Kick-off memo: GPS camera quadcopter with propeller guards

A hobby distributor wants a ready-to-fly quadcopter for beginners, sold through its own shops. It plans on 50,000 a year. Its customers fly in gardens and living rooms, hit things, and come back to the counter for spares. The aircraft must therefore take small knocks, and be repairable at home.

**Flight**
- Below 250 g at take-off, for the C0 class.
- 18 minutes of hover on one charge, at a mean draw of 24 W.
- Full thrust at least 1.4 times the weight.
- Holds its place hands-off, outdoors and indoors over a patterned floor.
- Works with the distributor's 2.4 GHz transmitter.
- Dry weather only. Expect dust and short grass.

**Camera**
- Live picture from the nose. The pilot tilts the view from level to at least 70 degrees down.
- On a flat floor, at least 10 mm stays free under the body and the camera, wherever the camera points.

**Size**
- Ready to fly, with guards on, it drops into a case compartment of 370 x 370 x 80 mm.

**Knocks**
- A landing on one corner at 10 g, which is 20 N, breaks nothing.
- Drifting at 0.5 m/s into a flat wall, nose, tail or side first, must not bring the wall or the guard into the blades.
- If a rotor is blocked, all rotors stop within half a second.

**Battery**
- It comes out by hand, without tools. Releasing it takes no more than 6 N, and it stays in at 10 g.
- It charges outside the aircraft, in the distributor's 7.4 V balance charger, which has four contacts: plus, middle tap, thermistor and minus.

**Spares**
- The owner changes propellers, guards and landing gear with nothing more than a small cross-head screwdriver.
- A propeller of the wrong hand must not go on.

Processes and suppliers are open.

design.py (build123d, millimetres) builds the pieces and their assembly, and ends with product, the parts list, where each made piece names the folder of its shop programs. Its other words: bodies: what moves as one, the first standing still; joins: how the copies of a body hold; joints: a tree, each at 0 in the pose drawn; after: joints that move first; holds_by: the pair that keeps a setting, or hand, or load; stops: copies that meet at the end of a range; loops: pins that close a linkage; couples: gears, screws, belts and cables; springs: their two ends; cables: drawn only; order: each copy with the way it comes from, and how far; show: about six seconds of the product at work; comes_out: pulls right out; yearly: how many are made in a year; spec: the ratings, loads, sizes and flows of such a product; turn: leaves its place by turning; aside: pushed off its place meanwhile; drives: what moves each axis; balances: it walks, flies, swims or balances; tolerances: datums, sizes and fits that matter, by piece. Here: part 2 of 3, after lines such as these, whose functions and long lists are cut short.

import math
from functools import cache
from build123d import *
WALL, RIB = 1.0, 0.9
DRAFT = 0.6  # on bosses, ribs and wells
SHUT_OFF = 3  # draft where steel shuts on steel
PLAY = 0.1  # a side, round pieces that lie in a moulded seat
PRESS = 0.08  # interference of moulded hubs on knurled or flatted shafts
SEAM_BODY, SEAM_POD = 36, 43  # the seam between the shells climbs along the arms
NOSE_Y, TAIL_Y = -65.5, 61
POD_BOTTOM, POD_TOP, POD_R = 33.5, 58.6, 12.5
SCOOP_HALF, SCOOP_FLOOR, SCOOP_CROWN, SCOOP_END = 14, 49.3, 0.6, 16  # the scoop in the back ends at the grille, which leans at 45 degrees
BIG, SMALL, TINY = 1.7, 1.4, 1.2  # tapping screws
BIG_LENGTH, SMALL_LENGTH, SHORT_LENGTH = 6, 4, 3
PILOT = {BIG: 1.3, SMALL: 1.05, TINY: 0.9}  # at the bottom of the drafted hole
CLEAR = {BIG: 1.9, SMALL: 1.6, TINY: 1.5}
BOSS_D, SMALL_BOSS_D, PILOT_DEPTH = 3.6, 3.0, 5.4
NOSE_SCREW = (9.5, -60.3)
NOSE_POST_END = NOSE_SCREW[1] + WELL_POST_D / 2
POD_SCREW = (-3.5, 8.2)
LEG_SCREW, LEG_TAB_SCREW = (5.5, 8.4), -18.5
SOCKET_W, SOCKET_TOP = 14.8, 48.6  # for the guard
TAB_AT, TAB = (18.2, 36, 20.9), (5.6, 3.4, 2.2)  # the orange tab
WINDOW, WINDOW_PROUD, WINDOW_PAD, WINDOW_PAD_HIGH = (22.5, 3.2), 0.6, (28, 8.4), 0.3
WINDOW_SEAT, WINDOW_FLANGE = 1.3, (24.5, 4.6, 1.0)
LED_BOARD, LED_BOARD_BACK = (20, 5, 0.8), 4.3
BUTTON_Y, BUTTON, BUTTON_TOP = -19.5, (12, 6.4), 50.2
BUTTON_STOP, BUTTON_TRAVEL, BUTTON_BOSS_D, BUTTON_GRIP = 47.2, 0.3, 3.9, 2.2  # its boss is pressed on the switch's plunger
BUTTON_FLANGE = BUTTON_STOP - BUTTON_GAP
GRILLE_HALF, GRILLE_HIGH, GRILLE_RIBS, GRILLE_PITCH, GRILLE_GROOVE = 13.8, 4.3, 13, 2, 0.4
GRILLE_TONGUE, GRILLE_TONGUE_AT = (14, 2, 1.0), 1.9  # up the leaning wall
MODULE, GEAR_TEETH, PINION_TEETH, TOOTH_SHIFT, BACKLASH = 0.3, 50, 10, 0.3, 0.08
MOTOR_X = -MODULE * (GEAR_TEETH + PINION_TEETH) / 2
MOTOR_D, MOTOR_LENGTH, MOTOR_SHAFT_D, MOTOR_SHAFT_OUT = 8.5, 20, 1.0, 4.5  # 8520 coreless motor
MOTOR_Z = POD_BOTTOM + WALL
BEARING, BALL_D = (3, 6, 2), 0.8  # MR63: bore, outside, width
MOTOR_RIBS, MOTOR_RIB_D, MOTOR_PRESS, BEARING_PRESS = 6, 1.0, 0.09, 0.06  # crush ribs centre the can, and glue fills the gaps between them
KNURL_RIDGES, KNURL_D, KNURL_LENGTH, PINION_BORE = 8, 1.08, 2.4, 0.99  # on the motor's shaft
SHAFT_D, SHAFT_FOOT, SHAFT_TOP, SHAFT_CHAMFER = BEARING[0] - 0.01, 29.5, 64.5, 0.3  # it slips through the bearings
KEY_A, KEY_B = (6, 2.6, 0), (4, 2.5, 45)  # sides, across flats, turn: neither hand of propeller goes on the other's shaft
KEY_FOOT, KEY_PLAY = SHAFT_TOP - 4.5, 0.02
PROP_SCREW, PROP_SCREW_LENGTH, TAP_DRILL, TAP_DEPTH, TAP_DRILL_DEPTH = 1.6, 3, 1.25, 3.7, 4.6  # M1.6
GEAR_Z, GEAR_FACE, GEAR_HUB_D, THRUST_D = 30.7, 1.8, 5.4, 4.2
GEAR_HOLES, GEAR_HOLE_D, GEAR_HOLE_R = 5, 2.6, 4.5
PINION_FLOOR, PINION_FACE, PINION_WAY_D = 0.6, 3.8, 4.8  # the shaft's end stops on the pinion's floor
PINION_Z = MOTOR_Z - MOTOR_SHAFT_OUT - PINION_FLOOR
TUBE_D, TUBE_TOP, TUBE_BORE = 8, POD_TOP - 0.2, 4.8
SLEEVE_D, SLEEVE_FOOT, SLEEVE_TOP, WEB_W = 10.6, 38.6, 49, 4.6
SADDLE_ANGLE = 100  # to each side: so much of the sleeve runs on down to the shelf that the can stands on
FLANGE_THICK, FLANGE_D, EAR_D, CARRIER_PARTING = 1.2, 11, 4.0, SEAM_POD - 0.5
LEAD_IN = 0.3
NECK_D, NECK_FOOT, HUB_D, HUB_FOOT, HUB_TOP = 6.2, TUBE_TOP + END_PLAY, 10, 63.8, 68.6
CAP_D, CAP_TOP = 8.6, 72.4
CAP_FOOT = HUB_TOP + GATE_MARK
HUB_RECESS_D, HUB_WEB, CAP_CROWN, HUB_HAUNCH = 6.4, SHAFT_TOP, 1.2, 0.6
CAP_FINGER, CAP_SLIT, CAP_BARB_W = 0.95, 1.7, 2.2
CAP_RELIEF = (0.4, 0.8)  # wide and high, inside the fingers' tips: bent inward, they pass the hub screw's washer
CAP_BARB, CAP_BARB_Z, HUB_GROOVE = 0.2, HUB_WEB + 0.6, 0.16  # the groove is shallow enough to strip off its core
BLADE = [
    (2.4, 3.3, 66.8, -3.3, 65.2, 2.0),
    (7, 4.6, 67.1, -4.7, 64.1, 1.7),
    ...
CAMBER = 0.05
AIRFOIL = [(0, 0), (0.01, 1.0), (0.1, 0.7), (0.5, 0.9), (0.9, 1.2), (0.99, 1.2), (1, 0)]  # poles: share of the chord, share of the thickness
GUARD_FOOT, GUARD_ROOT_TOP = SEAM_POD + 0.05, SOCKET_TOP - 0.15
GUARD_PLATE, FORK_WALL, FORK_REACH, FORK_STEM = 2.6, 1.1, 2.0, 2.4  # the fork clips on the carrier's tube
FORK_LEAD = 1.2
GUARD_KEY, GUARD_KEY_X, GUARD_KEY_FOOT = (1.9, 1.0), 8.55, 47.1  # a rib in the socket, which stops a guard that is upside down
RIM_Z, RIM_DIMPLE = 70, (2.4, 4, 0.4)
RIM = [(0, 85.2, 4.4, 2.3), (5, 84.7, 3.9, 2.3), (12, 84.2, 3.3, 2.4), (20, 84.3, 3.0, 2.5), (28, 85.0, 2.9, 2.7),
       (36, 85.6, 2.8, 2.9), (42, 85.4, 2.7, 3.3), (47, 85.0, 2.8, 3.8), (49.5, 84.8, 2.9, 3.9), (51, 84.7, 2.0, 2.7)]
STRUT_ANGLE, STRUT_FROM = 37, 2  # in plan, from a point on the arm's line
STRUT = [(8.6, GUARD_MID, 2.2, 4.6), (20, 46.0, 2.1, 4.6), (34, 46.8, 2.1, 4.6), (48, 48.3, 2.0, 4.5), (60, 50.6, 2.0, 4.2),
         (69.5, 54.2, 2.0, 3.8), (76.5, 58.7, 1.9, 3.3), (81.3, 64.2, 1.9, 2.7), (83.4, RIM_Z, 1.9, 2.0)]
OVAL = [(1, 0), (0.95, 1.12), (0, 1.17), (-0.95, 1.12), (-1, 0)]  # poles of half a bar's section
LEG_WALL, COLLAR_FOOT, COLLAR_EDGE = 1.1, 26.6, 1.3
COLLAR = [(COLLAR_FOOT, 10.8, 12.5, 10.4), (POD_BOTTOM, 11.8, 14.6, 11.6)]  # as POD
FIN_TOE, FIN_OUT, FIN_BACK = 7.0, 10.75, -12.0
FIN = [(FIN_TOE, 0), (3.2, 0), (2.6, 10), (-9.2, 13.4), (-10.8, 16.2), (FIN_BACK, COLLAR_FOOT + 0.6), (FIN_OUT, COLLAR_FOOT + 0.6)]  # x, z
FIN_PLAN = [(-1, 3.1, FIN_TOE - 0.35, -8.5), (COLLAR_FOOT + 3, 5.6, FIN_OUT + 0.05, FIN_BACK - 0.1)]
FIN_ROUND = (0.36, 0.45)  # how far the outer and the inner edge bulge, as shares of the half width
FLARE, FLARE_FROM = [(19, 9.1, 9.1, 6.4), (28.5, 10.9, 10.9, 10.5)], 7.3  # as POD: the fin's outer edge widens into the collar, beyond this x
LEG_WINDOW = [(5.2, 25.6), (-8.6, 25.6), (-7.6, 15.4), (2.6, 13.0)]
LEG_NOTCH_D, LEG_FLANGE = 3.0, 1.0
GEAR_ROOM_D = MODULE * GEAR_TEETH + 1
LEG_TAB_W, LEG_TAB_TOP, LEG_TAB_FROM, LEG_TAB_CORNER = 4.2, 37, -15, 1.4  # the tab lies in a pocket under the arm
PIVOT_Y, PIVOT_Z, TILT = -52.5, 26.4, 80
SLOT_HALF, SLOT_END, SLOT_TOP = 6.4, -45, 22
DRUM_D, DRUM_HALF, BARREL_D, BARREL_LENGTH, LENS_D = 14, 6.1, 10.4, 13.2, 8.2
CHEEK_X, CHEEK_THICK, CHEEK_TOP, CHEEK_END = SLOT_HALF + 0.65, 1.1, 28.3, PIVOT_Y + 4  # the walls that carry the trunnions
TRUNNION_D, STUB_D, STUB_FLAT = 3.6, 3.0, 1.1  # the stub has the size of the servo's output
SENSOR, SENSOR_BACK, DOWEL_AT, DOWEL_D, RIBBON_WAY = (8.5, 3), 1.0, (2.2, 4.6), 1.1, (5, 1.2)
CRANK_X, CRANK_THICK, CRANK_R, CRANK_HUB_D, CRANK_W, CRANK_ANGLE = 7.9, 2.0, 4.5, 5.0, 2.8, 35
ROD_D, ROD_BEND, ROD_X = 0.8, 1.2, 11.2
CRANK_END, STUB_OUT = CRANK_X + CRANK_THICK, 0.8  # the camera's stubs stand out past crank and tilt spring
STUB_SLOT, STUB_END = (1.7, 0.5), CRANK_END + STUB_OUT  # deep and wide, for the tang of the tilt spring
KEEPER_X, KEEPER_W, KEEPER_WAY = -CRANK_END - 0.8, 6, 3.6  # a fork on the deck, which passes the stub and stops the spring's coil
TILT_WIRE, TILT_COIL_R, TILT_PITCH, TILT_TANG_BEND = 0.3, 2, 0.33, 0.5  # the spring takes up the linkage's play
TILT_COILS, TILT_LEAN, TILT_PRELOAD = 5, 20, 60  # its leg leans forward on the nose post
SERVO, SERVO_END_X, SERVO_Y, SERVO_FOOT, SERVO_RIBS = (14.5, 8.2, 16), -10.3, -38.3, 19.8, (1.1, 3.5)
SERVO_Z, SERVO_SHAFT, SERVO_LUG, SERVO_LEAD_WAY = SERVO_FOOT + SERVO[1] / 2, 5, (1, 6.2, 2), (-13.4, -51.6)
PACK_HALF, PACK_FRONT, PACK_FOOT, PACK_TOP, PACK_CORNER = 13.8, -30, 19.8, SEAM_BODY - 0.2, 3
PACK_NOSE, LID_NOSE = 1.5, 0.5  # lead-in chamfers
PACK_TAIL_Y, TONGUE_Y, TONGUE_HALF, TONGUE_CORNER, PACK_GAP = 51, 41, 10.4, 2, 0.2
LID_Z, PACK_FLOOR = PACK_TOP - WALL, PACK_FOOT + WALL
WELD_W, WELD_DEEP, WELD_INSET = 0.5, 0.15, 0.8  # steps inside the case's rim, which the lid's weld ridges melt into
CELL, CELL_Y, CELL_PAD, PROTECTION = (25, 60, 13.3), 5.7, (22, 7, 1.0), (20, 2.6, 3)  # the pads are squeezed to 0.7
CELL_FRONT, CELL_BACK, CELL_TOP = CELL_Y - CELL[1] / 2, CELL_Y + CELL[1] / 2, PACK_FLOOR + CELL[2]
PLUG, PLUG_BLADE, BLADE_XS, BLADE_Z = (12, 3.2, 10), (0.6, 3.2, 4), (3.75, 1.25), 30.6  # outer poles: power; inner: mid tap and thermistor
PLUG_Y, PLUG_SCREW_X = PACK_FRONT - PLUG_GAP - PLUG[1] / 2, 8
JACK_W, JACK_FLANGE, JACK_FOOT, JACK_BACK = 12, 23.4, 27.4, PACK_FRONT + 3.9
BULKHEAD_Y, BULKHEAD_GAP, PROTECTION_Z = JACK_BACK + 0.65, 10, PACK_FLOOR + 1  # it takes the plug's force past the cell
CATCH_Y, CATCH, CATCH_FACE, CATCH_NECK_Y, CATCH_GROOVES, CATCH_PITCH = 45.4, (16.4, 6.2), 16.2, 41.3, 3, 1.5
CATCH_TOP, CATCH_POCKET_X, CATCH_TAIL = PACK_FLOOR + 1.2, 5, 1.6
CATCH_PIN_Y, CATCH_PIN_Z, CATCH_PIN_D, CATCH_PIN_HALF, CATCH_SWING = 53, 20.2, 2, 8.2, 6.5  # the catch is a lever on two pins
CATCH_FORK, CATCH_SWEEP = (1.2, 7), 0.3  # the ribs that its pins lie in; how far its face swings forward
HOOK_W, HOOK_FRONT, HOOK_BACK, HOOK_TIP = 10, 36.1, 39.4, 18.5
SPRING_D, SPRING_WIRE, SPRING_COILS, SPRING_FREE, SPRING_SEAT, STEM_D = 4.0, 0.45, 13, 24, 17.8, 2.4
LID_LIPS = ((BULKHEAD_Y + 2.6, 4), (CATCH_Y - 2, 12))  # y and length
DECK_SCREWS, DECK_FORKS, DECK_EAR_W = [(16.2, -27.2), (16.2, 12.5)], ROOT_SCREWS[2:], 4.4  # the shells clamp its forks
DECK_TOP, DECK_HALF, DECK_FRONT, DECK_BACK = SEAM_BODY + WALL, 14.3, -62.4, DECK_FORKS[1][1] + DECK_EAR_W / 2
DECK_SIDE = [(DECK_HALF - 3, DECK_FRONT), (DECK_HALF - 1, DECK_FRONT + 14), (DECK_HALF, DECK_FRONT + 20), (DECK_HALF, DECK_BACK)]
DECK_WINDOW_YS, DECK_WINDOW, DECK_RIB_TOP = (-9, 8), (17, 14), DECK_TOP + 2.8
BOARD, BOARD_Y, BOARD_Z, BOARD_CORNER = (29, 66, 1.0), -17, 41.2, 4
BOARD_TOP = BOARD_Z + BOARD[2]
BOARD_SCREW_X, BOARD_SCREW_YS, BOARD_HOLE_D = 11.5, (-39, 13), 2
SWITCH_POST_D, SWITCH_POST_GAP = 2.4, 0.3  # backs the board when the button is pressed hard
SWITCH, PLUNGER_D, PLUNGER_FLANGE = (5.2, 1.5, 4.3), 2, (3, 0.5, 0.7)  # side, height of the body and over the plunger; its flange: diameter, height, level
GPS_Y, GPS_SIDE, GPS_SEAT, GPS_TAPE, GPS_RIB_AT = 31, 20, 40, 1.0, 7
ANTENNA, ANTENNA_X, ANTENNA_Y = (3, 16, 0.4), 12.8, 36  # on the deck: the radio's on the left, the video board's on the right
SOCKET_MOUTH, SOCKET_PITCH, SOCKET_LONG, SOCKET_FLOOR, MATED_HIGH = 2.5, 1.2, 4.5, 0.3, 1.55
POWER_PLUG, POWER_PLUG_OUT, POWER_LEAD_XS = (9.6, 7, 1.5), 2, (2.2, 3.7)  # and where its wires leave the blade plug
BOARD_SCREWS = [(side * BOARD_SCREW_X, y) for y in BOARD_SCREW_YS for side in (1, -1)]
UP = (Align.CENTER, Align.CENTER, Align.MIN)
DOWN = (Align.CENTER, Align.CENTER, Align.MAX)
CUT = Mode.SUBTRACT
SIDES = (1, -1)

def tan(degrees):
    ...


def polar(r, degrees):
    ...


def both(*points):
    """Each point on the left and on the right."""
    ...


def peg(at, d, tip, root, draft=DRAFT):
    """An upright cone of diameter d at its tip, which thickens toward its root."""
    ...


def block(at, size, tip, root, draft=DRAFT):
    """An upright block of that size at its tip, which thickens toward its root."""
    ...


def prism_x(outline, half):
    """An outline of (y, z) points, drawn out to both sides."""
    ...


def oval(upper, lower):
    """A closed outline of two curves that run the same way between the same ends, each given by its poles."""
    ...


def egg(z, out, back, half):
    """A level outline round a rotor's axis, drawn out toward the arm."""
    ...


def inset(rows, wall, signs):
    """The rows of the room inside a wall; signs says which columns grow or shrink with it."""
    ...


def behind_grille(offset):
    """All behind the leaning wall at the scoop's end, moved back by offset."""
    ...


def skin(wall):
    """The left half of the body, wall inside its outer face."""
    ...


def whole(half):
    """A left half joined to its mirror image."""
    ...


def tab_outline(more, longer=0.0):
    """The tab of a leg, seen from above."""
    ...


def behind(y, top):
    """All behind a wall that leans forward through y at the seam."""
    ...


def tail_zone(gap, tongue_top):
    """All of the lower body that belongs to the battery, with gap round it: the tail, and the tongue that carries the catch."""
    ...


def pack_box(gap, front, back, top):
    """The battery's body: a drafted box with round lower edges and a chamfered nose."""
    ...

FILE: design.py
def make_grille():
    edge = SCOOP_FLOOR - SCOOP_CROWN
    with BuildPart() as grooves:
        with Locations((0, SCOOP_END, edge + 4.9)):
            with GridLocations(GRILLE_PITCH, 1, GRILLE_RIBS - 1, 1):
                Box(GRILLE_PITCH / 2, 16, 8)
        add(behind_grille(-WALL), mode=CUT)
    with BuildPart() as grille:
        with BuildSketch(Plane.XZ.offset(-SCOOP_END - 6)):
            with BuildLine():
                ThreePointArc((-GRILLE_HALF, edge + 0.05), (0, SCOOP_FLOOR + 0.03), (GRILLE_HALF, edge + 0.05))
                for side in SIDES:
                    Line((side * GRILLE_HALF, edge + 0.05), (side * GRILLE_HALF, edge + 1))
                EllipticalCenterArc((0, edge + 1), GRILLE_HALF, GRILLE_HIGH - 1, start_angle=0, arc_size=180)
            make_face()
        extrude(amount=10)
        add(behind_grille(-WALL - GRILLE_GROOVE), mode=Mode.INTERSECT)
        add([behind_grille(0), *grooves.solids()], mode=CUT)
        with Locations((0, SCOOP_END + GRILLE_TONGUE_AT, SCOOP_FLOOR + GRILLE_TONGUE_AT)):
            Box(*GRILLE_TONGUE)
    return grille.part


def make_button():
    seat, bore, roof = BOARD_TOP + SWITCH[2], (PLUNGER_D - PRESS / 2) / 2, BUTTON_TOP - 1.2
    foot = seat - BUTTON_GRIP
    with BuildPart() as button:
        with BuildSketch(Plane.XY.offset(BUTTON_FLANGE)):
            SlotOverall(*BUTTON, rotation=90)
        extrude(amount=BUTTON_TOP - BUTTON_FLANGE)
        fillet(button.faces().sort_by(Axis.Z)[-1].edges(), 0.7)
        with BuildSketch(Plane.XY.offset(BUTTON_FLANGE)):
            SlotOverall(BUTTON[0] + 2, BUTTON[1] + 2, rotation=90)
        extrude(amount=-WALL)
        with BuildSketch(Plane.XY.offset(BUTTON_FLANGE - WALL)):
            SlotOverall(BUTTON[0] - 2, BUTTON[1] - 2, rotation=90)
            Rectangle(BUTTON[1], BUTTON_BOSS_D - 0.9, mode=CUT)  # a web to each side of the boss
        extrude(amount=BUTTON_TOP - BUTTON_FLANGE - 0.2, taper=1, mode=CUT)
        add(peg((0, 0), BUTTON_BOSS_D, foot, BUTTON_TOP - 1))
        with BuildSketch(Plane.XZ):  # bore with a lead-in, and a shoulder for the plunger's end
            Polygon((0, foot), (bore + LEAD_IN / 2, foot), (bore, foot + LEAD_IN), (bore, seat), (bore - 0.35, seat), (bore - 0.4, roof), (0, roof), align=None)
        revolve(axis=Axis.Z, mode=CUT)
    return button.part


def make_light_window():
    with BuildPart() as window:
        with BuildSketch(Plane.XY.offset(-WINDOW_SEAT)):
            SlotOverall(*WINDOW)
        extrude(amount=WINDOW_SEAT + WINDOW_PROUD)
        fillet(window.faces().sort_by(Axis.Z)[-1].edges(), 0.4)
        with BuildSketch(Plane.XY.offset(-WINDOW_SEAT)):
            SlotOverall(*WINDOW_FLANGE[:2])
        extrude(amount=-WINDOW_FLANGE[2])
        with BuildSketch(Plane.XY.offset(-WINDOW_SEAT - WINDOW_FLANGE[2])):
            SlotOverall(WINDOW[0] - 2, WINDOW[1] - 2)
        extrude(amount=1.7, mode=CUT)
    return window.part


def make_flank_tab():
    with BuildPart() as tab:
        with BuildSketch(Plane.XY.offset(-TAB[2] / 2)) as plan:
            Rectangle(*TAB[:2])
            fillet(plan.vertices().group_by(Axis.X)[-1], 0.8)
        extrude(amount=TAB[2])
    return tab.part


# ================================================================== Leg, guard, propeller
def fin_plan(wall, z, half, out, back):
    """A level outline of the leg's fin: flat sides and two round edges."""
    half, out, back = half - wall, out - wall, back + wall
    x_out, x_back = out - FIN_ROUND[0] * half, back + FIN_ROUND[1] * half
    return Wire([Edge.make_three_point_arc((x_out, -half, z), (out, 0, z), (x_out, half, z)), Edge.make_line((x_out, half, z), (x_back, half, z)),
                 Edge.make_three_point_arc((x_back, half, z), (back, 0, z), (x_back, -half, z)), Edge.make_line((x_back, -half, z), (x_out, -half, z))])


def leg_body(wall):
    """The collar and the fin under it, wall inside their outer face."""
    (low, *narrow), (high, *wide) = inset(COLLAR, wall, (0, -1, -1, -1))
    rows = [(z, *(a + (b - a) * (z - low) / (high - low) for a, b in zip(narrow, wide))) for z in (low + wall, high + wall)]
    with BuildPart() as fin:
        with BuildSketch(Plane.XZ):
            Polygon(*FIN[::-1], align=None)
            if wall:  # the fin's room opens into the collar's
                offset(amount=-wall, kind=Kind.INTERSECTION)
                with Locations((FIN_BACK + wall + 0.2, low - 1)):
                    Rectangle(FIN_OUT - FIN_BACK - 2 * wall - 0.5, 3, align=(Align.MIN, Align.MIN))
        extrude(amount=POD_R, both=True)
        add(Solid.make_loft([fin_plan(wall, *row) for row in FIN_PLAN], ruled=True), mode=Mode.INTERSECT)
    with BuildPart() as part:
        add(Solid.make_loft([egg(*row) for row in rows], ruled=True))
        fillet(part.faces().sort_by(Axis.Z)[0].edges(), COLLAR_EDGE - wall)
        add(fin.part)
    return part.part


def leg_notches(wall=0.0):
    """Ways for the two screws in the collar's side."""
    with BuildPart() as part:
        for side in SIDES:
            screw_at = Vector(LEG_SCREW[0], side * LEG_SCREW[1])
            with BuildSketch(Plane.XY.offset(POD_BOTTOM - LEG_FLANGE + wall)):
                SlotCenterPoint(screw_at * 1.3, screw_at, LEG_NOTCH_D + 2 * wall)
            extrude(amount=-9, taper=-DRAFT)
    return part.solids()


def leg_window(reach=POD_R):
    with BuildPart() as part:
        with BuildSketch(Plane.XZ) as outline:
            Polygon(*LEG_WINDOW, align=None)
            fillet(outline.vertices(), 1)
        extrude(amount=reach, both=True)
    return part.part


def leg_room():
    with BuildPart() as room:
        add(leg_body(LEG_WALL))
        add(leg_notches(LEG_FLANGE), mode=CUT)
        add([peg((LEG_SCREW[0], side * LEG_SCREW[1]), LEG_NOTCH_D + 1.9, POD_BOTTOM + 2, POD_BOTTOM - 1) for side in SIDES], mode=CUT)
        add(peg((0, 0), GEAR_ROOM_D, GEAR_Z - 1, POD_BOTTOM + LEG_WALL))
    return room.part


def make_leg():
    x, top = LEG_TAB_FROM, LEG_TAB_TOP - LEG_FLANGE / 2
    with BuildPart() as leg:
        add(Solid.make_loft([egg(*row) for row in FLARE], ruled=True))
        split(bisect_by=Plane((FLARE_FROM, 0, COLLAR_FOOT), z_dir=(1, 0, tan(SHUT_OFF))))
        add(leg_body(0))
        with BuildSketch(Plane.XY.offset(LEG_TAB_TOP)):  # tab under the arm
            add(tab_outline(0))
        extrude(amount=-LEG_FLANGE)
        with BuildSketch(Plane.XZ):  # its riser
            Polygon((x, top), (x - 1.5, top), (x - 1.1, POD_BOTTOM), (x + 1.5, POD_BOTTOM - 3), (x + 1.5, POD_BOTTOM), (x + 0.05, POD_BOTTOM), align=None)
        extrude(amount=LEG_TAB_W / 2, both=True)
        add(leg_room(), mode=CUT)
        add([*leg_notches(), leg_window()], mode=CUT)
        with Locations(*[(LEG_SCREW[0], side * LEG_SCREW[1], POD_BOTTOM) for side in SIDES], (LEG_TAB_SCREW, 0, LEG_TAB_TOP)):
            Cylinder(CLEAR[SMALL] / 2, 3 * LEG_FLANGE, mode=CUT)
    return leg.part


def bar(points, sizes):
    """A bar of oval section through the points, with its width, which lies level, and its depth at each."""
    steps = [(b - a).normalized() for a, b in zip(points, points[1:])]
    wires = []
    for point, (width, depth), before, after in zip(points, sizes, [Vector(), *steps], [*steps, Vector()]):
        way = (before + after).normalized()
        u = way.cross(Vector(0, 0, 1)).normalized()
        v = way.cross(u)
        wires.append(oval(*([point + u * (a * width / 2) + v * (side * b * depth / 2) for a, b in OVAL] for side in SIDES)))
    return Solid.make_loft(wires)


def strut_point(along, z, side):
    x, y = polar(along, STRUT_ANGLE)
    return Vector(STRUT_FROM + x, side * y, z)


def make_guard():
    rim = [(-angle, *rest) for angle, *rest in RIM[:0:-1]] + RIM
    bore = TUBE_D / 2 + (TUBE_TOP - GUARD_FOOT) * tan(DRAFT)
    jaw = [(-FORK_REACH, math.sqrt(bore**2 - FORK_REACH**2)), (-FORK_REACH - FORK_LEAD, bore + 0.3), (-TUBE_D, bore + 0.3)]  # barb and lead-in
    with BuildPart() as guard:
        with BuildSketch(Plane.XY.offset(GUARD_FOOT)):
            Circle(POD_R - PLAY)  # the plate that closes the socket
            Circle(POD_R - PLAY - GUARD_PLATE, mode=CUT)
            Rectangle(POD_R, SOCKET_W - 2 * PLAY, align=(Align.MIN, Align.CENTER), mode=Mode.INTERSECT)
            Circle(bore + FORK_WALL)  # the fork, with a way for the socket's key
            Circle(bore, mode=CUT)
            Polygon((0, 0), *jaw, *[(x, -y) for x, y in jaw[::-1]], align=None, mode=CUT)
            Rectangle(GUARD_KEY_X, GUARD_KEY[1] + 4 * PLAY, align=(Align.MIN, Align.CENTER), mode=CUT)
        extrude(amount=GUARD_ROOT_TOP - GUARD_FOOT)
        with BuildSketch(Plane.XY.offset(GUARD_FOOT)):  # the stem between them passes under the key
            Rectangle(POD_R - 2, FORK_STEM, align=(Align.MIN, Align.CENTER))
            Circle(bore, mode=CUT)
        extrude(amount=GUARD_KEY_FOOT - 2 * PLAY - GUARD_FOOT)
        for side in SIDES:
            add(bar([strut_point(along, z, side) for along, z, *_ in STRUT], [row[2:] for row in STRUT]))
        add(bar([Vector(*polar(r, angle), RIM_Z) for angle, r, *_ in rim], [row[2:] for row in rim]))
        with BuildSketch(Plane.XY.offset(RIM_Z + RIM[0][3] / 2 - RIM_DIMPLE[2])):  # the dimple in the rim's middle
            with Locations((RIM[0][1], 0)):
                SlotOverall(RIM_DIMPLE[1], RIM_DIMPLE[0], rotation=90)
        extrude(amount=1, taper=-10, mode=CUT)
    return guard.part


def camber_line(row, share):
    """A point of a blade's middle line, from the trailing edge (0) to the leading edge (1)."""
    r, lead_y, lead_z, trail_y, trail_z, _ = row
    chord = lead_y - trail_y
    return Vector(r, trail_y + chord * share, trail_z + (lead_z - trail_z) * share + 4 * CAMBER * chord * share * (1 - share))


def airfoil(row):
    return oval(*([camber_line(row, share) + Vector(0, 0, side * thick * row[5] / 2) for share, thick in AIRFOIL] for side in SIDES))


def key_outline(key, play):
    """The hexagon or square that drives a propeller, with that play across its flats."""
    sides, flats, turn = key
    return RegularPolygon((flats + play) / 2, sides, major_radius=False, rotation=turn, mode=Mode.PRIVATE)


def propeller(hand, key):
    """hand 1 turns anticlockwise, seen from above."""
    blade = Solid.make_loft([airfoil(row) for row in BLADE])
    blade = blade if hand > 0 else blade.mirror(Plane.XZ)
    thrust, neck, hub, recess, bore = THRUST_D / 2, NECK_D / 2, HUB_D / 2, HUB_RECESS_D / 2, (SHAFT_D + PLAY) / 2
    with BuildPart() as prop:
        with BuildSketch(Plane.XZ):  # the neck bears on the upper bearing's inner ring only
            Polygon((0, NECK_FOOT), (thrust, NECK_FOOT), (thrust + 0.2, NECK_FOOT + 0.4), (neck, NECK_FOOT + 0.4), (neck + 0.1, HUB_FOOT - HUB_HAUNCH),
                    (neck + 0.1 + HUB_HAUNCH, HUB_FOOT), (hub - 0.6, HUB_FOOT), (hub - 0.05, HUB_FOOT + 0.5), (hub, (HUB_FOOT + HUB_TOP) / 2),
                    (hub - 0.05, HUB_TOP - 0.4), (hub - 0.4, HUB_TOP), (0, HUB_TOP), align=None)
        revolve(axis=Axis.Z)
        with PolarLocations(0, 2):
            add(blade)
        with BuildSketch(Plane.XZ):  # recess for cap and screw, and the round part of the bore
            Polygon((0, HUB_TOP), (0, HUB_WEB), (recess, HUB_WEB), (recess + HUB_GROOVE, CAP_BARB_Z - 0.2), (recess + HUB_GROOVE, CAP_BARB_Z),
                    (recess, CAP_BARB_Z + CAP_BARB), (recess, HUB_TOP - LEAD_IN), (recess + PLAY, HUB_TOP), align=None)
            Polygon((0, NECK_FOOT), (bore + LEAD_IN / 2, NECK_FOOT), (bore, NECK_FOOT + LEAD_IN), (bore, KEY_FOOT), (0, KEY_FOOT), align=None)
        revolve(axis=Axis.Z, mode=CUT)
        with BuildSketch(Plane.XY.offset(KEY_FOOT)):  # the key carries the torque, and stands on the shaft's shoulder
            add(key_outline(key, 2 * KEY_PLAY))
            Circle(bore, mode=Mode.INTERSECT)
        extrude(amount=HUB_WEB - KEY_FOOT, mode=CUT)
    return prop.part


def make_propeller_a():
    return propeller(1, KEY_A)


def make_propeller_b():
    return propeller(-1, KEY_B)


def make_cap():
    """Its spigot stands on the hub's web, and is slit into four fingers, two of them barbed"""
    r, spigot, barb = CAP_D / 2, (HUB_RECESS_D - PLAY) / 2, HUB_RECESS_D / 2 + CAP_BARB
    hollow = (spigot - CAP_FINGER, CAP_FOOT + 0.6)
    mouth = hollow[0] + 0.03
    with BuildPart() as cap:
        with BuildSketch(Plane.XZ):
            with BuildLine():
                Polyline(hollow, (mouth, HUB_WEB + CAP_RELIEF[1]), (mouth + CAP_RELIEF[0], HUB_WEB), (spigot, HUB_WEB), (spigot, CAP_FOOT), (r, CAP_FOOT))
                TangentArc((0, CAP_TOP), (r, CAP_FOOT), tangent=(1, 0))
                Line((0, CAP_TOP), (0, CAP_TOP - CAP_CROWN))
                TangentArc((0, CAP_TOP - CAP_CROWN), hollow, tangent=(1, 0))
            make_face()
        revolve(axis=Axis.Z)
        with BuildPart():
            with BuildSketch(Plane.XZ):
                Polygon((spigot - PLAY, HUB_WEB), (barb, CAP_BARB_Z), (spigot - PLAY, CAP_BARB_Z + barb - spigot + PLAY), align=None)
            revolve(axis=Axis.Z)
            Box(CAP_BARB_W, CAP_D, CAP_TOP, align=UP, mode=Mode.INTERSECT)
        with Locations(*[Pos(0, 0, CAP_FOOT) * Rot(Z=45 * side) for side in SIDES]):
            Box(CAP_SLIT, CAP_D, CAP_FOOT - HUB_WEB, align=DOWN, mode=CUT)
    return cap.part


# ================================================================== Rotor drive
def sleeve_opening():
    """Under the sleeve's foot, its far side is open to the cooling air."""
    edge = polar(SLEEVE_D, SADDLE_ANGLE)
    with BuildPart() as opening:
        with BuildSketch(Plane((MOTOR_X, 0, SLEEVE_FOOT))):
            Polygon((0, 0), edge, (-SLEEVE_D, 0), (edge[0], -edge[1]), align=None)
        extrude(amount=POD_BOTTOM - SLEEVE_FOOT - 1, taper=-SHUT_OFF)
    return opening.part

def make_carrier():
    """A tube for the bearings, and a sleeve with a shelf for the motor, on a flange that the shells clamp."""
    flange, ears = SEAM_POD - FLANGE_THICK, [(POD_SCREW[0], side * POD_SCREW[1]) for side in SIDES]
    edge = [(0, FLANGE_D / 2 - 0.5), (POD_SCREW[0], POD_SCREW[1] - 1), (MOTOR_X, SLEEVE_D / 2 - 0.6)]
    seat, bore, low, high, deep = (BEARING[1] - BEARING_PRESS) / 2, TUBE_BORE / 2, POD_BOTTOM, TUBE_TOP, BEARING[2]
    with BuildPart() as carrier:
        with BuildSketch(Plane.XY.offset(flange)):
            Circle(FLANGE_D / 2)
            for ear in ears:
                SlotCenterPoint((ear[0], ear[1] / 2), ear, EAR_D)
            Polygon(*edge, *[(x, -y) for x, y in edge[::-1]], align=None)
        extrude(amount=FLANGE_THICK)
        add([peg((0, 0), TUBE_D, TUBE_TOP, SEAM_POD), peg((0, 0), TUBE_D, POD_BOTTOM, flange)])
        for tip in (SLEEVE_TOP, POD_BOTTOM):
            add(peg((MOTOR_X, 0), SLEEVE_D, tip, CARRIER_PARTING))
            add(block((MOTOR_X / 2, 0), (3, WEB_W), tip, CARRIER_PARTING))
        with BuildSketch(Plane.XZ):  # seats for two MR63 bearings
            Polygon((0, low), (seat + 0.2, low), (seat, low + LEAD_IN), (seat, low + deep), (bore + 0.1, low + deep), (bore, CARRIER_PARTING),
                    (bore + 0.15, high - deep), (seat, high - deep), (seat, high - LEAD_IN), (seat + 0.2, high), (0, high), align=None)
        revolve(axis=Axis.Z, mode=CUT)
        with BuildPart(mode=CUT):  # seat for the 8.5 mm can: a drafted bore with straight ribs
            add(peg((MOTOR_X, 0), MOTOR_D + PLAY / 2, MOTOR_Z, SLEEVE_TOP))
            with Locations((MOTOR_X, 0, MOTOR_Z)):
                with PolarLocations((MOTOR_D - MOTOR_PRESS + MOTOR_RIB_D) / 2, MOTOR_RIBS, start_angle=180 / MOTOR_RIBS):
                    Cylinder(MOTOR_RIB_D / 2, MOTOR_LENGTH, align=UP, mode=CUT)
        add([sleeve_opening(), peg((MOTOR_X, 0), PINION_WAY_D, MOTOR_Z, POD_BOTTOM)], mode=CUT)
        with Locations((MOTOR_X, 0, SLEEVE_TOP)):
            Cone(MOTOR_D / 2 - 0.1, MOTOR_D / 2 + 0.3, 2 * LEAD_IN, align=DOWN, mode=CUT)
        with BuildSketch(Plane.XY.offset(flange)):
            with Locations(*ears):
                Circle(CLEAR[BIG] / 2)
        extrude(amount=FLANGE_THICK, mode=CUT)
    return carrier.part


def involute_wheel(teeth, shift):
    """The outline of a spur gear with 20 degree teeth, one of them on +x."""
    pitch, step = MODULE * teeth / 2, 360 / teeth
    base, root, tip = pitch * math.cos(math.radians(20)), pitch - MODULE * (1.25 - shift), pitch + MODULE * (1 + shift) - 0.02

    def involute(r):
        return math.tan(math.acos(base / r)) - math.acos(base / r)

    half = (MODULE * (math.pi / 2 + 2 * shift * tan(20)) - BACKLASH / 2) / (2 * pitch) + involute(pitch)
    start = max(base, root)
    flank = [(r, math.degrees(half - involute(r))) for r in (start, (start + tip) / 2, tip)]
    edges = []
    for at in (k * step for k in range(teeth)):
        rise, fall = ([polar(r, at + side * a) for r, a in flank] for side in (-1, 1))
        edges += [Edge.make_three_point_arc(*rise), Edge.make_line(rise[2], fall[2]), Edge.make_three_point_arc(*fall[::-1])]
        gap = [fall[0], polar(root, at + flank[0][1]), polar(root, at + step - flank[0][1]), polar(start, at + step - flank[0][1])]
        edges += [Edge.make_line(a, b) for a, b in zip(gap, gap[1:]) if math.dist(a, b) > 1e-6]
    return Face(Wire(edges))


def make_main_gear():
    hub, thrust, bore, top = GEAR_HUB_D / 2, THRUST_D / 2, (SHAFT_D - PRESS) / 2, POD_BOTTOM
    with BuildPart() as gear:
        with BuildSketch(Plane.XY.offset(GEAR_Z)):
            add(involute_wheel(GEAR_TEETH, -TOOTH_SHIFT))
            with PolarLocations(GEAR_HOLE_R, GEAR_HOLES):
                Circle(GEAR_HOLE_D / 2, mode=CUT)
        extrude(amount=GEAR_FACE)
        with BuildSketch(Plane.XZ):
            Polygon((0, SHAFT_FOOT), (hub, SHAFT_FOOT), (hub, top - 0.4), (thrust + 0.2, top - 0.4), (thrust, top), (0, top), align=None)
        revolve(axis=Axis.Z)
        with BuildSketch(Plane.XZ):
            Polygon((0, SHAFT_FOOT), (bore, SHAFT_FOOT), (bore, top - LEAD_IN), (bore + LEAD_IN / 2, top), (0, top), align=None)
        revolve(axis=Axis.Z, mode=CUT)
    return gear.part


def make_pinion():
    with BuildPart() as pinion:
        with BuildSketch(Plane.XY.offset(PINION_Z)):
            add(involute_wheel(PINION_TEETH, TOOTH_SHIFT))
        extrude(amount=PINION_FACE)
        with Locations((0, 0, PINION_Z + PINION_FACE)):
            Cylinder(PINION_BORE / 2, PINION_FACE - PINION_FLOOR, align=DOWN, mode=CUT)
            Cone(MOTOR_SHAFT_D / 2 - 0.1, (MOTOR_SHAFT_D + LEAD_IN) / 2, 0.4, align=DOWN, mode=CUT)
    return pinion.part


def rotor_shaft(key):
    with BuildPart() as shaft:
        with Locations((0, 0, SHAFT_FOOT)):
            Cylinder(SHAFT_D / 2, SHAFT_TOP - SHAFT_FOOT, align=UP)
        chamfer(shaft.edges().filter_by(GeomType.CIRCLE), SHAFT_CHAMFER)
        with BuildSketch(Plane.XY.offset(SHAFT_TOP)):
            Circle(SHAFT_D)
            add(key_outline(key, -KEY_PLAY), mode=CUT)
        extrude(amount=KEY_FOOT - SHAFT_TOP, mode=CUT)
        with Locations((0, 0, SHAFT_TOP)):  # M1.6
            Cylinder(PROP_SCREW / 2, TAP_DEPTH, align=DOWN, mode=CUT)
            Cylinder(TAP_DRILL / 2, TAP_DRILL_DEPTH, align=DOWN, mode=CUT)
    return shaft.part


def make_rotor_shaft_a():
    return rotor_shaft(KEY_A)


def make_rotor_shaft_b():
    return rotor_shaft(KEY_B)


def make_motor_can():
    with BuildPart() as can:
        Cylinder(MOTOR_D / 2, MOTOR_LENGTH, align=UP)
        chamfer(can.edges().filter_by(GeomType.CIRCLE), LEAD_IN)
        with Locations((0, 0, 1)):
            Cylinder(MOTOR_D / 2 - 0.4, MOTOR_LENGTH - 3.5, align=UP, mode=CUT)
            Cylinder(MOTOR_D / 2 - 1.25, MOTOR_LENGTH - 5.5, align=UP)  # the magnet inside the winding
        Cylinder(MOTOR_SHAFT_D / 2 + 0.02, MOTOR_LENGTH - 1, align=UP, mode=CUT)
    return can.part


def make_motor_rotor():
    """The cup-shaped winding on its shaft."""
    with BuildPart() as rotor:
        with Locations((0, 0, 1.5)):
            Cylinder(MOTOR_D / 2 - 0.55, MOTOR_LENGTH - 4.1, align=UP)
            Cylinder(MOTOR_D / 2 - 1.1, MOTOR_LENGTH - 5.9, align=UP, mode=CUT)
        with Locations((0, 0, -MOTOR_SHAFT_OUT)):
            Cylinder(MOTOR_SHAFT_D / 2, MOTOR_SHAFT_OUT + MOTOR_LENGTH - 1.1, align=UP)
        with BuildSketch(Plane.XY.offset(LEAD_IN - MOTOR_SHAFT_OUT)):  # straight knurl, which bites into the pinion
            Polygon(*[polar(0.4 * MOTOR_SHAFT_D if k % 2 else KNURL_D / 2, 180 * k / KNURL_RIDGES) for k in range(2 * KNURL_RIDGES)], align=None)
        extrude(amount=KNURL_LENGTH)
    return rotor.part


def plain_ring(outer, inner, high):
    with BuildPart() as part:
        Cylinder(outer / 2, high, align=UP)
        Cylinder(inner / 2, high, align=UP, mode=CUT)
    return part.part


def ball_track(play):
    return Solid.make_torus(THRUST_D / 2, BALL_D / 2 + play, Plane.XY.offset(BEARING[2] / 2))


def make_bearing_outer_ring():
    with BuildPart() as part:
        add(plain_ring(BEARING[1], THRUST_D, BEARING[2]))
        add(ball_track(0.025), mode=CUT)
    return part.part


def make_bearing_inner_ring():
    with BuildPart() as part:
        add([plain_ring(THRUST_D - 0.05, BEARING[0], BEARING[2]), ball_track(0)])
    return part.part


# ================================================================== Camera, about its pivot: the lens looks along -y
CRANK_PIN = polar(CRANK_R, 90 - CRANK_ANGLE)  # y and z from its shaft
ROD_SPAN, ROD_LEG = math.hypot(SERVO_Y - PIVOT_Y, SERVO_Z - PIVOT_Z), ROD_X - CRANK_X - PLAY
SENSOR_Y = -SENSOR_BACK - SENSOR[1] / 2
TANG_X, TILT_LEG_X = TILT_WIRE / 2 - CRANK_END, TILT_WIRE / 2 - CRANK_END + TILT_COILS * TILT_PITCH
TANG_TIP, TILT_LEG_ROOT = Vector(TANG_X, STUB_FLAT + 0.3, 0), Vector(TILT_LEG_X, *polar(-TILT_COIL_R, TILT_LEAN))
TILT_LEG = (TILT_LEG_ROOT.Y + PIVOT_Y - NOSE_POST_END - TILT_WIRE / 2 - 0.05) / math.sin(math.radians(TILT_LEAN))
TILT_LEG_TIP = TILT_LEG_ROOT + Vector(0, *polar(TILT_LEG, 90 + TILT_LEAN))


def stub(press=0.0, end=CRANK_END):
    """A shaft end with a flat and a lead-in, along x from the cranks' plane. With press, the hole for it"""
    with BuildPart() as part:
        with BuildSketch(Plane.YZ.offset(CRANK_X)):
            Circle((STUB_D - press) / 2)
            with Locations((STUB_FLAT - press / 2, 0)):
                Rectangle(STUB_D, STUB_D, align=(Align.MIN, Align.CENTER), mode=CUT)
        extrude(amount=end - CRANK_X)
        if not press:
            chamfer(part.faces().sort_by(Axis.X)[-1].edges(), LEAD_IN)
    return part.part


def camera_outside():
    """Half of the drum and of the lens's barrel."""
    with BuildPart() as half:
        with BuildSketch(Plane.YZ):
            Circle(DRUM_D / 2)
        extrude(amount=DRUM_HALF, taper=1)
        fillet(half.faces().sort_by(Axis.X)[-1].edges(), 1.5)
        with BuildSketch(Plane.XZ):
            Circle(BARREL_D / 2)
        extrude(amount=BARREL_LENGTH)
        fillet(half.faces().sort_by(Axis.Y)[0].edges(), 0.8)
        split(bisect_by=Plane.YZ)
    return half.part


def make_camera_half():
    """Two of these, one turned over, close round the camera module. Their inside is"""
    dowel_y, dowel_z = DOWEL_AT
    with BuildPart() as half:
        add(camera_outside())
        for d, to in ((TRUNNION_D + 1.8, SLOT_HALF - 0.05), (TRUNNION_D, CRANK_X)):  # thrust collar and trunnion
            with BuildSketch(Plane.YZ.offset(DRUM_HALF - WALL / 2)):
                Circle(d / 2)
            extrude(amount=to - DRUM_HALF + WALL / 2)
        add(stub(end=STUB_END))
        with Locations((STUB_END, 0, 0)):
            Box(2 * STUB_SLOT[0], TRUNNION_D, STUB_SLOT[1], mode=CUT)
        with BuildPart(mode=CUT):
            with BuildSketch(Plane.YZ):
                Circle(DRUM_D / 2 - WALL)
                with Locations(*[(dowel_y, side * (dowel_z + 0.6)) for side in SIDES]):  # bosses for the dowels
                    Circle(1.9, mode=CUT)
                with Locations((-SENSOR_BACK + WALL / 2 + PLAY, 0)):  # wall behind the module
                    Rectangle(WALL, DRUM_D, mode=CUT)
            extrude(amount=DRUM_HALF - WALL, taper=1)
        with Locations((0, SENSOR_Y, 0)):
            Box(SENSOR[0] + 2 * PLAY, SENSOR[1] + 2 * PLAY, SENSOR[0] + 2 * PLAY, mode=CUT)
        with BuildSketch(Plane.XZ.offset(SENSOR_BACK + 1)):
            Circle(LENS_D / 2 + PLAY)
        extrude(amount=BARREL_LENGTH, mode=CUT)
        with Locations((0, SENSOR_Y, 0)):
            Box(RIBBON_WAY[0], DRUM_D, RIBBON_WAY[1], align=(Align.CENTER, Align.MIN, Align.CENTER), mode=CUT)
        with BuildSketch(Plane.YZ):
            with Locations((dowel_y, dowel_z)):
                Circle(DOWEL_D / 2)
        extrude(amount=-1.5)
        with BuildSketch(Plane.YZ):
            with Locations((dowel_y, -dowel_z)):
                Circle(DOWEL_D / 2 + PLAY)
        extrude(amount=2, mode=CUT)
    return half.part


def make_front_camera():
    front = 0.4 - BARREL_LENGTH
    with BuildPart() as camera:
        with Locations((0, SENSOR_Y, 0)):
            Box(SENSOR[0], SENSOR[1], SENSOR[0])
        with BuildSketch(Plane.XZ.offset(-front)):
            Circle(LENS_D / 2)
        extrude(amount=front - SENSOR_Y)
        with Locations(Pos(0, front, 0) * Rot(X=-90)):  # lens hood
            Cone(3.3, 1.8, 0.9, align=UP, mode=CUT)
        with Locations((0, front + 3.5, 0)):  # front glass
            Sphere(3.1)
    return camera.part


def make_crank():
    """One on the camera and one on the servo make a parallelogram with the pushrod"""
    with BuildPart() as crank:
        with BuildSketch(Plane.YZ.offset(CRANK_X)):
            Circle(CRANK_HUB_D / 2)
            SlotCenterPoint(Vector(CRANK_PIN) / 2, CRANK_PIN, CRANK_W)
            with Locations(CRANK_PIN):
                Circle(ROD_D / 2 + 0.06, mode=CUT)
        extrude(amount=CRANK_THICK)
        add(stub(PRESS), mode=CUT)
    return crank.part


def make_pushrod():
    with BuildPart() as rod:
        with BuildLine() as path:
            FilletPolyline((-ROD_LEG, 0), (0, 0), (0, ROD_SPAN), (-ROD_LEG, ROD_SPAN), radius=ROD_BEND)
        with BuildSketch(Plane.YZ.offset(-ROD_LEG)):
            Circle(ROD_D / 2)
        sweep(path=path.line)
    return rod.part


def make_tilt_spring():
    """A torsion spring round the right stub, with a tang in the stub's slot. It turns the lens up against the pushrod"""
    with BuildPart() as spring:
        with BuildSketch(Plane.YZ.offset(TANG_X - TILT_WIRE / 2)):
            Circle(TILT_COIL_R + TILT_WIRE / 2)
            Circle(TILT_COIL_R - TILT_WIRE / 2, mode=CUT)
        extrude(amount=TILT_LEG_X - TANG_X + TILT_WIRE)
        for root, tip in ((Vector(TANG_X, -TILT_COIL_R, 0), TANG_TIP), (TILT_LEG_ROOT, TILT_LEG_TIP)):
            with BuildSketch(Plane(root, z_dir=tip - root)):
                Circle(TILT_WIRE / 2 - 0.005)
            extrude(amount=(tip - root).length)
    return spring.part


def make_servo_case():
    """About its output shaft, which lies along x"""
    face = SERVO_END_X + SERVO[0]
    with BuildPart() as case:
        with Locations((SERVO_END_X, 0, -SERVO[1] / 2)):
            Box(*SERVO, align=(Align.MIN, Align.CENTER, Align.MIN))
        with Locations((0, 0, (SERVO[2] - SERVO[1]) / 2)):  # mounting lugs
            Box(SERVO_LUG[0], SERVO_LUG[1], SERVO[2] + 2 * SERVO_LUG[2])
        with BuildSketch(Plane.YZ.offset(face)):  # neck
            Circle(STUB_D / 2 + 0.8)
        extrude(amount=CRANK_X - 2 * PLAY - face)
        with BuildSketch(Plane.YZ.offset(CRANK_X)):
            Circle(STUB_D / 2 + 0.03)
        extrude(amount=-SERVO_SHAFT - 0.05, mode=CUT)
    return case.part


def make_servo_output():
    with BuildPart() as output:
        with BuildSketch(Plane.YZ.offset(CRANK_X)):
            Circle(STUB_D / 2)
        extrude(amount=-SERVO_SHAFT)
        add(stub())
    return output.part


# ================================================================== Battery
@cache
def pack_outside():
    """The tail of the body, and the box that slides into it."""
    with BuildPart() as pack:
        add(whole(skin(0) & tail_zone(0, CATCH_TOP)))
        split(bisect_by=Plane.XY.offset(PACK_TOP), keep=Keep.BOTTOM)
        add(pack_box(0, PACK_FRONT, PACK_TAIL_Y + 1.2, PACK_TOP))
    return pack.part


def pack_room():
    """The room in the battery's case, less the socket's bulkhead and ledges, two stops for the cell and the forks for the catch's pins"""
    with BuildPart() as tail:
        add(behind(PACK_TAIL_Y + WALL + PLAY, SEAM_BODY))
        add(block((0, CATCH_Y + CATCH[1] / 2 + 4.3), (2 * (TONGUE_HALF - WALL) - 0.4, 6), CATCH_FACE, CATCH_TOP))
    with BuildPart() as forks:
        add([block((side * (HOOK_W / 2 + PACK_GAP + CATCH_FORK[0] / 2), CATCH_PIN_Y), CATCH_FORK, CATCH_TOP + 0.5, CATCH_FACE) for side in SIDES])
        with BuildSketch(Plane.YZ):
            with Locations((CATCH_PIN_Y, CATCH_PIN_Z + 2)):
                SlotCenterToCenter(4, CATCH_PIN_D + 2 * PLAY, rotation=90)
        extrude(amount=CATCH_PIN_HALF, both=True, mode=CUT)
    with BuildPart() as room:
        add(whole(skin(WALL) & tail.part))
        add(pack_box(-WALL, PACK_FRONT + WALL, PACK_TAIL_Y + 2.4, PACK_TOP))
        add(block((0, CATCH_Y + CATCH[1] / 2 + 1), (HOOK_W + 2 * PACK_GAP, 3), CATCH_PIN_Z - CATCH_TAIL / 2 - PACK_GAP, CATCH_TOP, SHUT_OFF))
        add(forks.solids(), mode=CUT)
        for side in SIDES:
            add(block((side * (PACK_HALF + BULKHEAD_GAP / 2) / 2, BULKHEAD_Y), (PACK_HALF - BULKHEAD_GAP / 2, RIB), LID_Z - PACK_GAP, PACK_FOOT), mode=CUT)
            add(block((side * (PROTECTION[0] / 2 + RIB), (PACK_FRONT + BULKHEAD_Y) / 2), (RIB, BULKHEAD_Y - PACK_FRONT), JACK_FOOT, PACK_FOOT), mode=CUT)
            add(block((side * (PACK_HALF - 2), CELL_BACK + (RIB + PLAY) / 2), (7, RIB), PACK_FOOT + 6, PACK_FOOT), mode=CUT)
    return room.part


def catch_outline(play, sweep=0.0):
    with BuildSketch() as outline:
        with Locations((0, CATCH_Y - sweep / 2)):
            SlotOverall(CATCH[0] + 2 * play + sweep, CATCH[1] + 2 * play + sweep)
        with Locations((0, CATCH_Y)):
            Rectangle(HOOK_W + 2 * play, CATCH_Y - CATCH_NECK_Y + play + sweep, align=(Align.CENTER, Align.MAX))
    return outline.sketch


def jack_notch():
    return block((0, PACK_FRONT + WALL / 2), (JACK_W + 2 * PLAY, 3 * WALL), JACK_FOOT, PACK_TOP, SHUT_OFF)


def weld_runs():
    """The middle and the length of each weld, which runs along its own x"""
    side_x, front_x = PACK_HALF - WELD_INSET, (JACK_W / 2 + PACK_HALF - PACK_NOSE) / 2
    return [(Pos(0, TAIL_Y - WELD_INSET, LID_Z), TONGUE_HALF + 4),
            *[(Pos(side * front_x, PACK_FRONT + WELD_INSET, LID_Z), 4.5) for side in SIDES],
            *[(Pos(side * side_x, (PACK_FRONT + PACK_TAIL_Y + PACK_NOSE) / 2, LID_Z) * Rot(Z=90), PACK_TAIL_Y - PACK_FRONT - 3) for side in SIDES]]


def welds():
    return [place * block((0, 0), (long, WELD_W), -WELD_DEEP, 0) for place, long in weld_runs()]


def make_battery_case():
    with BuildPart() as case:
        add(pack_outside())
        split(bisect_by=Plane.XY.offset(LID_Z), keep=Keep.BOTTOM)
        add([pack_room(), jack_notch(), *welds()], mode=CUT)
        with BuildSketch(Plane.XY.offset(PACK_FLOOR + PACK_GAP)):  # openings for the catch and its hook
            add(catch_outline(PACK_GAP, CATCH_SWEEP))
            with Locations((0, (HOOK_FRONT + HOOK_BACK) / 2)):
                Rectangle(HOOK_W + 2 * PACK_GAP, HOOK_BACK - HOOK_FRONT + 2 * PACK_GAP)
        extrude(amount=-6, taper=-DRAFT, mode=CUT)
    return case.part


def make_battery_lid():
    """With a stem that guides the spring and stops the catch, keepers over the catch's pins, and lips that centre it for welding"""
    stem_foot = CATCH_PIN_Z - (CATCH_PIN_Z - SPRING_SEAT) / math.cos(math.radians(CATCH_SWING)) + (CATCH_PIN_Y - CATCH_Y + STEM_D / 2) * tan(CATCH_SWING)
    with BuildPart() as lid:
        add(pack_outside())
        split(bisect_by=Plane.XY.offset(LID_Z), keep=Keep.TOP)
        add(prism_x([(PACK_FRONT - LID_NOSE, PACK_TOP - 2 * LID_NOSE), (PACK_FRONT + 2 * LID_NOSE, PACK_TOP + LID_NOSE),
                     (PACK_FRONT - LID_NOSE, PACK_TOP + LID_NOSE)], PACK_HALF), mode=CUT)
        add([*welds(), peg((0, CATCH_Y), STEM_D, stem_foot, LID_Z)])
        add([block((side * (CATCH_PIN_HALF - RIB), CATCH_PIN_Y), (RIB, 3), CATCH_PIN_Z + CATCH_PIN_D / 2 + PLAY, LID_Z) for side in SIDES])
        add([block((side * (PACK_HALF - WALL - 0.65), y), (WALL, long), LID_Z - RIB, LID_Z) for side in SIDES for y, long in LID_LIPS])
    return lid.part


def make_catch():
    neck_foot = CATCH_FACE + 0.8
    hook = [(HOOK_FRONT, PACK_FLOOR), (HOOK_FRONT, PACK_FOOT), (HOOK_BACK - 0.3, HOOK_TIP), (HOOK_BACK, HOOK_TIP), (HOOK_BACK, PACK_FLOOR)]
    with BuildPart() as catch:
        with BuildSketch(Plane.XY.offset(CATCH_FACE)):
            with Locations((0, CATCH_Y)):
                SlotOverall(*CATCH)
        extrude(amount=CATCH_TOP - CATCH_FACE)
        fillet(catch.faces().sort_by(Axis.Z)[0].edges(), 0.6)
        with BuildSketch(Plane.XY.offset(neck_foot)):
            add(catch_outline(0))
        extrude(amount=CATCH_TOP - neck_foot)
        with BuildSketch(Plane.XY.offset(PACK_FLOOR)):  # plate that rests on the case's floor
            with Locations((0, HOOK_FRONT)):
                Rectangle(HOOK_W + 3, CATCH_Y - CATCH[1] / 2 + 1 - HOOK_FRONT, align=(Align.CENTER, Align.MIN))
        extrude(amount=CATCH_TOP - PACK_FLOOR)
        add(prism_x(hook, HOOK_W / 2))  # with a ramp in front
        with Locations((0, CATCH_PIN_Y, CATCH_PIN_Z)):  # tail and pins
            Box(HOOK_W, CATCH_PIN_Y - CATCH_Y, CATCH_TAIL, align=(Align.CENTER, Align.MAX, Align.CENTER))
            Cylinder(CATCH_PIN_D / 2, 2 * CATCH_PIN_HALF, rotation=(0, 90, 0))
        pockets = ((0, SPRING_D + 2 * PLAY), *((side * CATCH_POCKET_X, CATCH[1] - 2.4) for side in SIDES))
        add([peg((x, CATCH_Y), d, SPRING_SEAT, CATCH_TOP + 1, 1) for x, d in pockets], mode=CUT)
        with Locations((0, CATCH_Y, CATCH_FACE)):  # grip
            with GridLocations(1, CATCH_PITCH, 1, CATCH_GROOVES):
                Box(CATCH[0] - 4, 0.7, 0.6, mode=CUT)
    return catch.part


def make_catch_spring():
    return plain_ring(SPRING_D, SPRING_D - 2 * SPRING_WIRE, LID_Z - SPRING_SEAT)


def make_cell():
    """Two pouches, and the protection board on their tabs"""
    with BuildPart() as cell:
        Box(*CELL, align=UP)
        fillet(cell.edges().filter_by(Axis.Y), PACK_CORNER - 0.8)
        with Locations((0, JACK_BACK - PLAY - CELL_Y, PROTECTION_Z - PACK_FLOOR)):
            Box(*PROTECTION, align=(Align.CENTER, Align.MAX, Align.MIN))
            Box(BULKHEAD_GAP - 1, CELL_FRONT - JACK_BACK + PLAY, PROTECTION[2] - 1, align=(Align.CENTER, Align.MIN, Align.MIN))
    return cell.part


def make_cell_pad():
    return plain_block(CELL_PAD)


def make_pack_socket():
    """Its nose lies in the notch of the case, and its flange between the front wall and the bulkhead"""
    high, corner = LID_Z - JACK_FOOT - 2 * PLAY, (Align.CENTER, Align.MAX, Align.MIN)
    with BuildPart() as socket:
        with Locations((0, JACK_BACK, JACK_FOOT)):
            Box(JACK_W, JACK_BACK - PACK_FRONT, high, align=corner)
            Box(JACK_FLANGE, JACK_BACK - PACK_FRONT - WALL - 2 * PLAY, high, align=corner)
        with Locations(*[(side * x, PACK_FRONT, BLADE_Z) for x in BLADE_XS for side in SIDES]):
            Box(PLUG_BLADE[0], 2 * (PLUG_BLADE[1] + PACK_GAP), PLUG_BLADE[2] + 3 * PACK_GAP, mode=CUT)
    return socket.part


def make_battery_plug():
    with BuildPart() as plug:
        with Locations((0, 0, SEAM_BODY)):
            Box(*PLUG, align=DOWN)
            Box(2 * PLUG_SCREW_X + PLUG[1], PLUG[1], SMALL_LENGTH + 0.6, align=DOWN)
        with Locations(*[(side * BLADE_XS[0], PLUG[1] / 2, BLADE_Z) for side in SIDES]):
            Box(*PLUG_BLADE, align=(Align.CENTER, Align.MIN, Align.CENTER))
        with Locations(*[(side * PLUG_SCREW_X, 0, SEAM_BODY) for side in SIDES]):
            Cylinder(PILOT[SMALL] / 2, SMALL_LENGTH - 0.2, align=DOWN, mode=CUT)
    return plug.part


# ================================================================== Deck and electronics
def make_deck():
    """The roof of the battery's tunnel. It carries the boards, and holds down camera, pushrod and tilt spring."""
    gps_rib, fence, (front, rear) = GPS_SIDE - 4, GPS_SIDE / 2 + 0.7, BOARD_SCREW_YS
    with BuildPart() as deck:
        with BuildSketch(Plane.XY.offset(SEAM_BODY)):
            Polygon(*DECK_SIDE, *[(-x, y) for x, y in DECK_SIDE[::-1]], align=None)
            for x, y in DECK_SCREWS:
                with Locations((0, y)):
                    SlotCenterToCenter(2 * x, DECK_EAR_W)
            for x, y in DECK_FORKS:
                with Locations((0, y)):
                    Rectangle(2 * x + 1.2, DECK_EAR_W)
            with Locations(*both(*[(x + 1, y) for x, y in DECK_FORKS])):
                SlotCenterToCenter(2, CLEAR[BIG], mode=CUT)
            with Locations(*both(*DECK_SCREWS, NOSE_SCREW)):
                Circle(CLEAR[BIG] / 2, mode=CUT)
            with Locations(*both((PLUG_SCREW_X, PLUG_Y))):
                Circle(CLEAR[SMALL] / 2, mode=CUT)
            with Locations((0, PLUG_Y)):  # the battery leads' way, wide enough for their plug
                RectangleRounded(POWER_PLUG[0] + 1.4, POWER_PLUG[2] + 1.1, 0.6, mode=CUT)
            with Locations((0, SERVO_Y)):  # for the servo's lug
                Rectangle(SERVO_LUG[0] + 2 * PLAY, SERVO_LUG[1] + 2 * PLAY, mode=CUT)
            with Locations(SERVO_LEAD_WAY):  # an open notch for the servo's lead
                SlotOverall(4, 3, mode=CUT)
            with Locations(*[(0, y) for y in DECK_WINDOW_YS]):  # air for the battery
                RectangleRounded(*DECK_WINDOW, 3, mode=CUT)
            with Locations((0, GPS_Y)):
                RectangleRounded(GPS_SIDE / 2, GPS_SIDE / 2, 2, mode=CUT)
        extrude(amount=WALL)
        add(block((0, BUTTON_Y), (2 * BOARD_SCREW_X, RIB), DECK_RIB_TOP, DECK_TOP))
        add(peg((0, BUTTON_Y), SWITCH_POST_D, BOARD_Z - SWITCH_POST_GAP, DECK_TOP))
        add([peg(at, BOSS_D, BOARD_Z, DECK_TOP) for at in BOARD_SCREWS])
        for side in SIDES:
            add(block((side * BOARD_SCREW_X, (front + rear) / 2), (RIB, rear - front), DECK_RIB_TOP, DECK_TOP))  # carries the plug's moment
            add(block((side * fence, (rear + DECK_BACK - 1) / 2), (WALL, DECK_BACK - 1 - rear), DECK_RIB_TOP, DECK_TOP))  # carries the GPS module
            add(block((side * GPS_RIB_AT, GPS_Y), (RIB, gps_rib), GPS_SEAT, DECK_TOP))  # its seat, and its fence
            add(block((0, GPS_Y + side * GPS_RIB_AT), (2 * fence, RIB), GPS_SEAT, DECK_TOP))
            add(block((side * fence, GPS_Y), (WALL, 6), GPS_SEAT + 4, DECK_TOP))
            add(block((side * CHEEK_X, PIVOT_Y), (RIB, 2 * TRUNNION_D), CHEEK_TOP + PLAY / 2, SEAM_BODY))  # closes the trunnion's seat
        add([peg(at, PILOT[BIG], SEAM_BODY - 1, BOARD_Z + 1) for at in BOARD_SCREWS], mode=CUT)
        add(block((ROD_X + ROD_D / 2 + 0.8, (PIVOT_Y + SERVO_Y) / 2), (RIB, 4), SERVO_Z + 2, SEAM_BODY))  # keeps the pushrod in its cranks
        add(block((KEEPER_X, PIVOT_Y), (RIB, KEEPER_W), PIVOT_Z - 1, SEAM_BODY))  # keeps the tilt spring on its stub
        add(block((KEEPER_X, PIVOT_Y), (2 * RIB, KEEPER_WAY), PIVOT_Z + KEEPER_WAY / 2, PIVOT_Z - 2, SHUT_OFF), mode=CUT)
        add(block((SERVO_END_X + SERVO[0] / 2, SERVO_Y - (SERVO[1] + WALL) / 2 - 2 * PLAY), (8, WALL), SEAM_BODY - 2, SEAM_BODY))  # steadies the servo
    return deck.part


def make_flight_board():
    with BuildPart() as board:
        with BuildSketch():
            RectangleRounded(*BOARD[:2], BOARD_CORNER)
            with Locations(*[(x, y - BOARD_Y) for x, y in BOARD_SCREWS]):
                Circle(BOARD_HOLE_D / 2, mode=CUT)
        extrude(amount=BOARD[2])
    return board.part


def plain_block(size):
    with BuildPart() as part:
        Box(*size, align=UP)
    return part.part


def make_led_board():
    return plain_block(LED_BOARD)


def make_antenna():
    return plain_block(ANTENNA)


def make_gps_tape():
    return plain_block((GPS_SIDE - 4, GPS_SIDE - 4, GPS_TAPE))


def make_switch_body():
    flange_d, flange_high, flange_z = PLUNGER_FLANGE
    with BuildPart() as body:
        Box(SWITCH[0], SWITCH[0], SWITCH[1], align=UP)
        with Locations((0, 0, flange_z - BUTTON_TRAVEL)):
            Cylinder((flange_d + PLAY) / 2, flange_high + BUTTON_TRAVEL, align=UP, mode=CUT)
            Cylinder((PLUNGER_D + PLAY) / 2, SWITCH[1], align=UP, mode=CUT)
    return body.part


def make_switch_plunger():
    flange_d, flange_high, flange_z = PLUNGER_FLANGE
    with BuildPart() as plunger:
        with Locations((0, 0, flange_z)):
            Cylinder(flange_d / 2, flange_high, align=UP)
            Cylinder(PLUNGER_D / 2, SWITCH[2] - flange_z, align=UP)
    return plunger.part


def make_plug(poles, grip=PRESS / 2):
    """A Pico-EZmate plug, about its socket's middle. The lead leaves along +x, through the neck that keys it."""
    with BuildPart() as plug:
        with BuildSketch(Plane.XY.offset(SOCKET_FLOOR)):
            with Locations((SOCKET_MOUTH - SOCKET_LONG / 2, 0)):
                Rectangle(SOCKET_LONG - 1.2, poles * SOCKET_PITCH + 0.8 + grip)
                Rectangle(SOCKET_LONG / 2, poles * SOCKET_PITCH - 0.2, align=(Align.MIN, Align.CENTER))
        extrude(amount=MATED_HIGH - SOCKET_FLOOR)
    return plug.part


def make_socket(poles):
    with BuildPart() as socket:
        with Locations((SOCKET_MOUTH - SOCKET_LONG / 2, 0)):
            Box(SOCKET_LONG, poles * SOCKET_PITCH + 1.8, MATED_HIGH - 0.15, align=UP)
        add(make_plug(poles, grip=0), mode=CUT)
    return socket.part
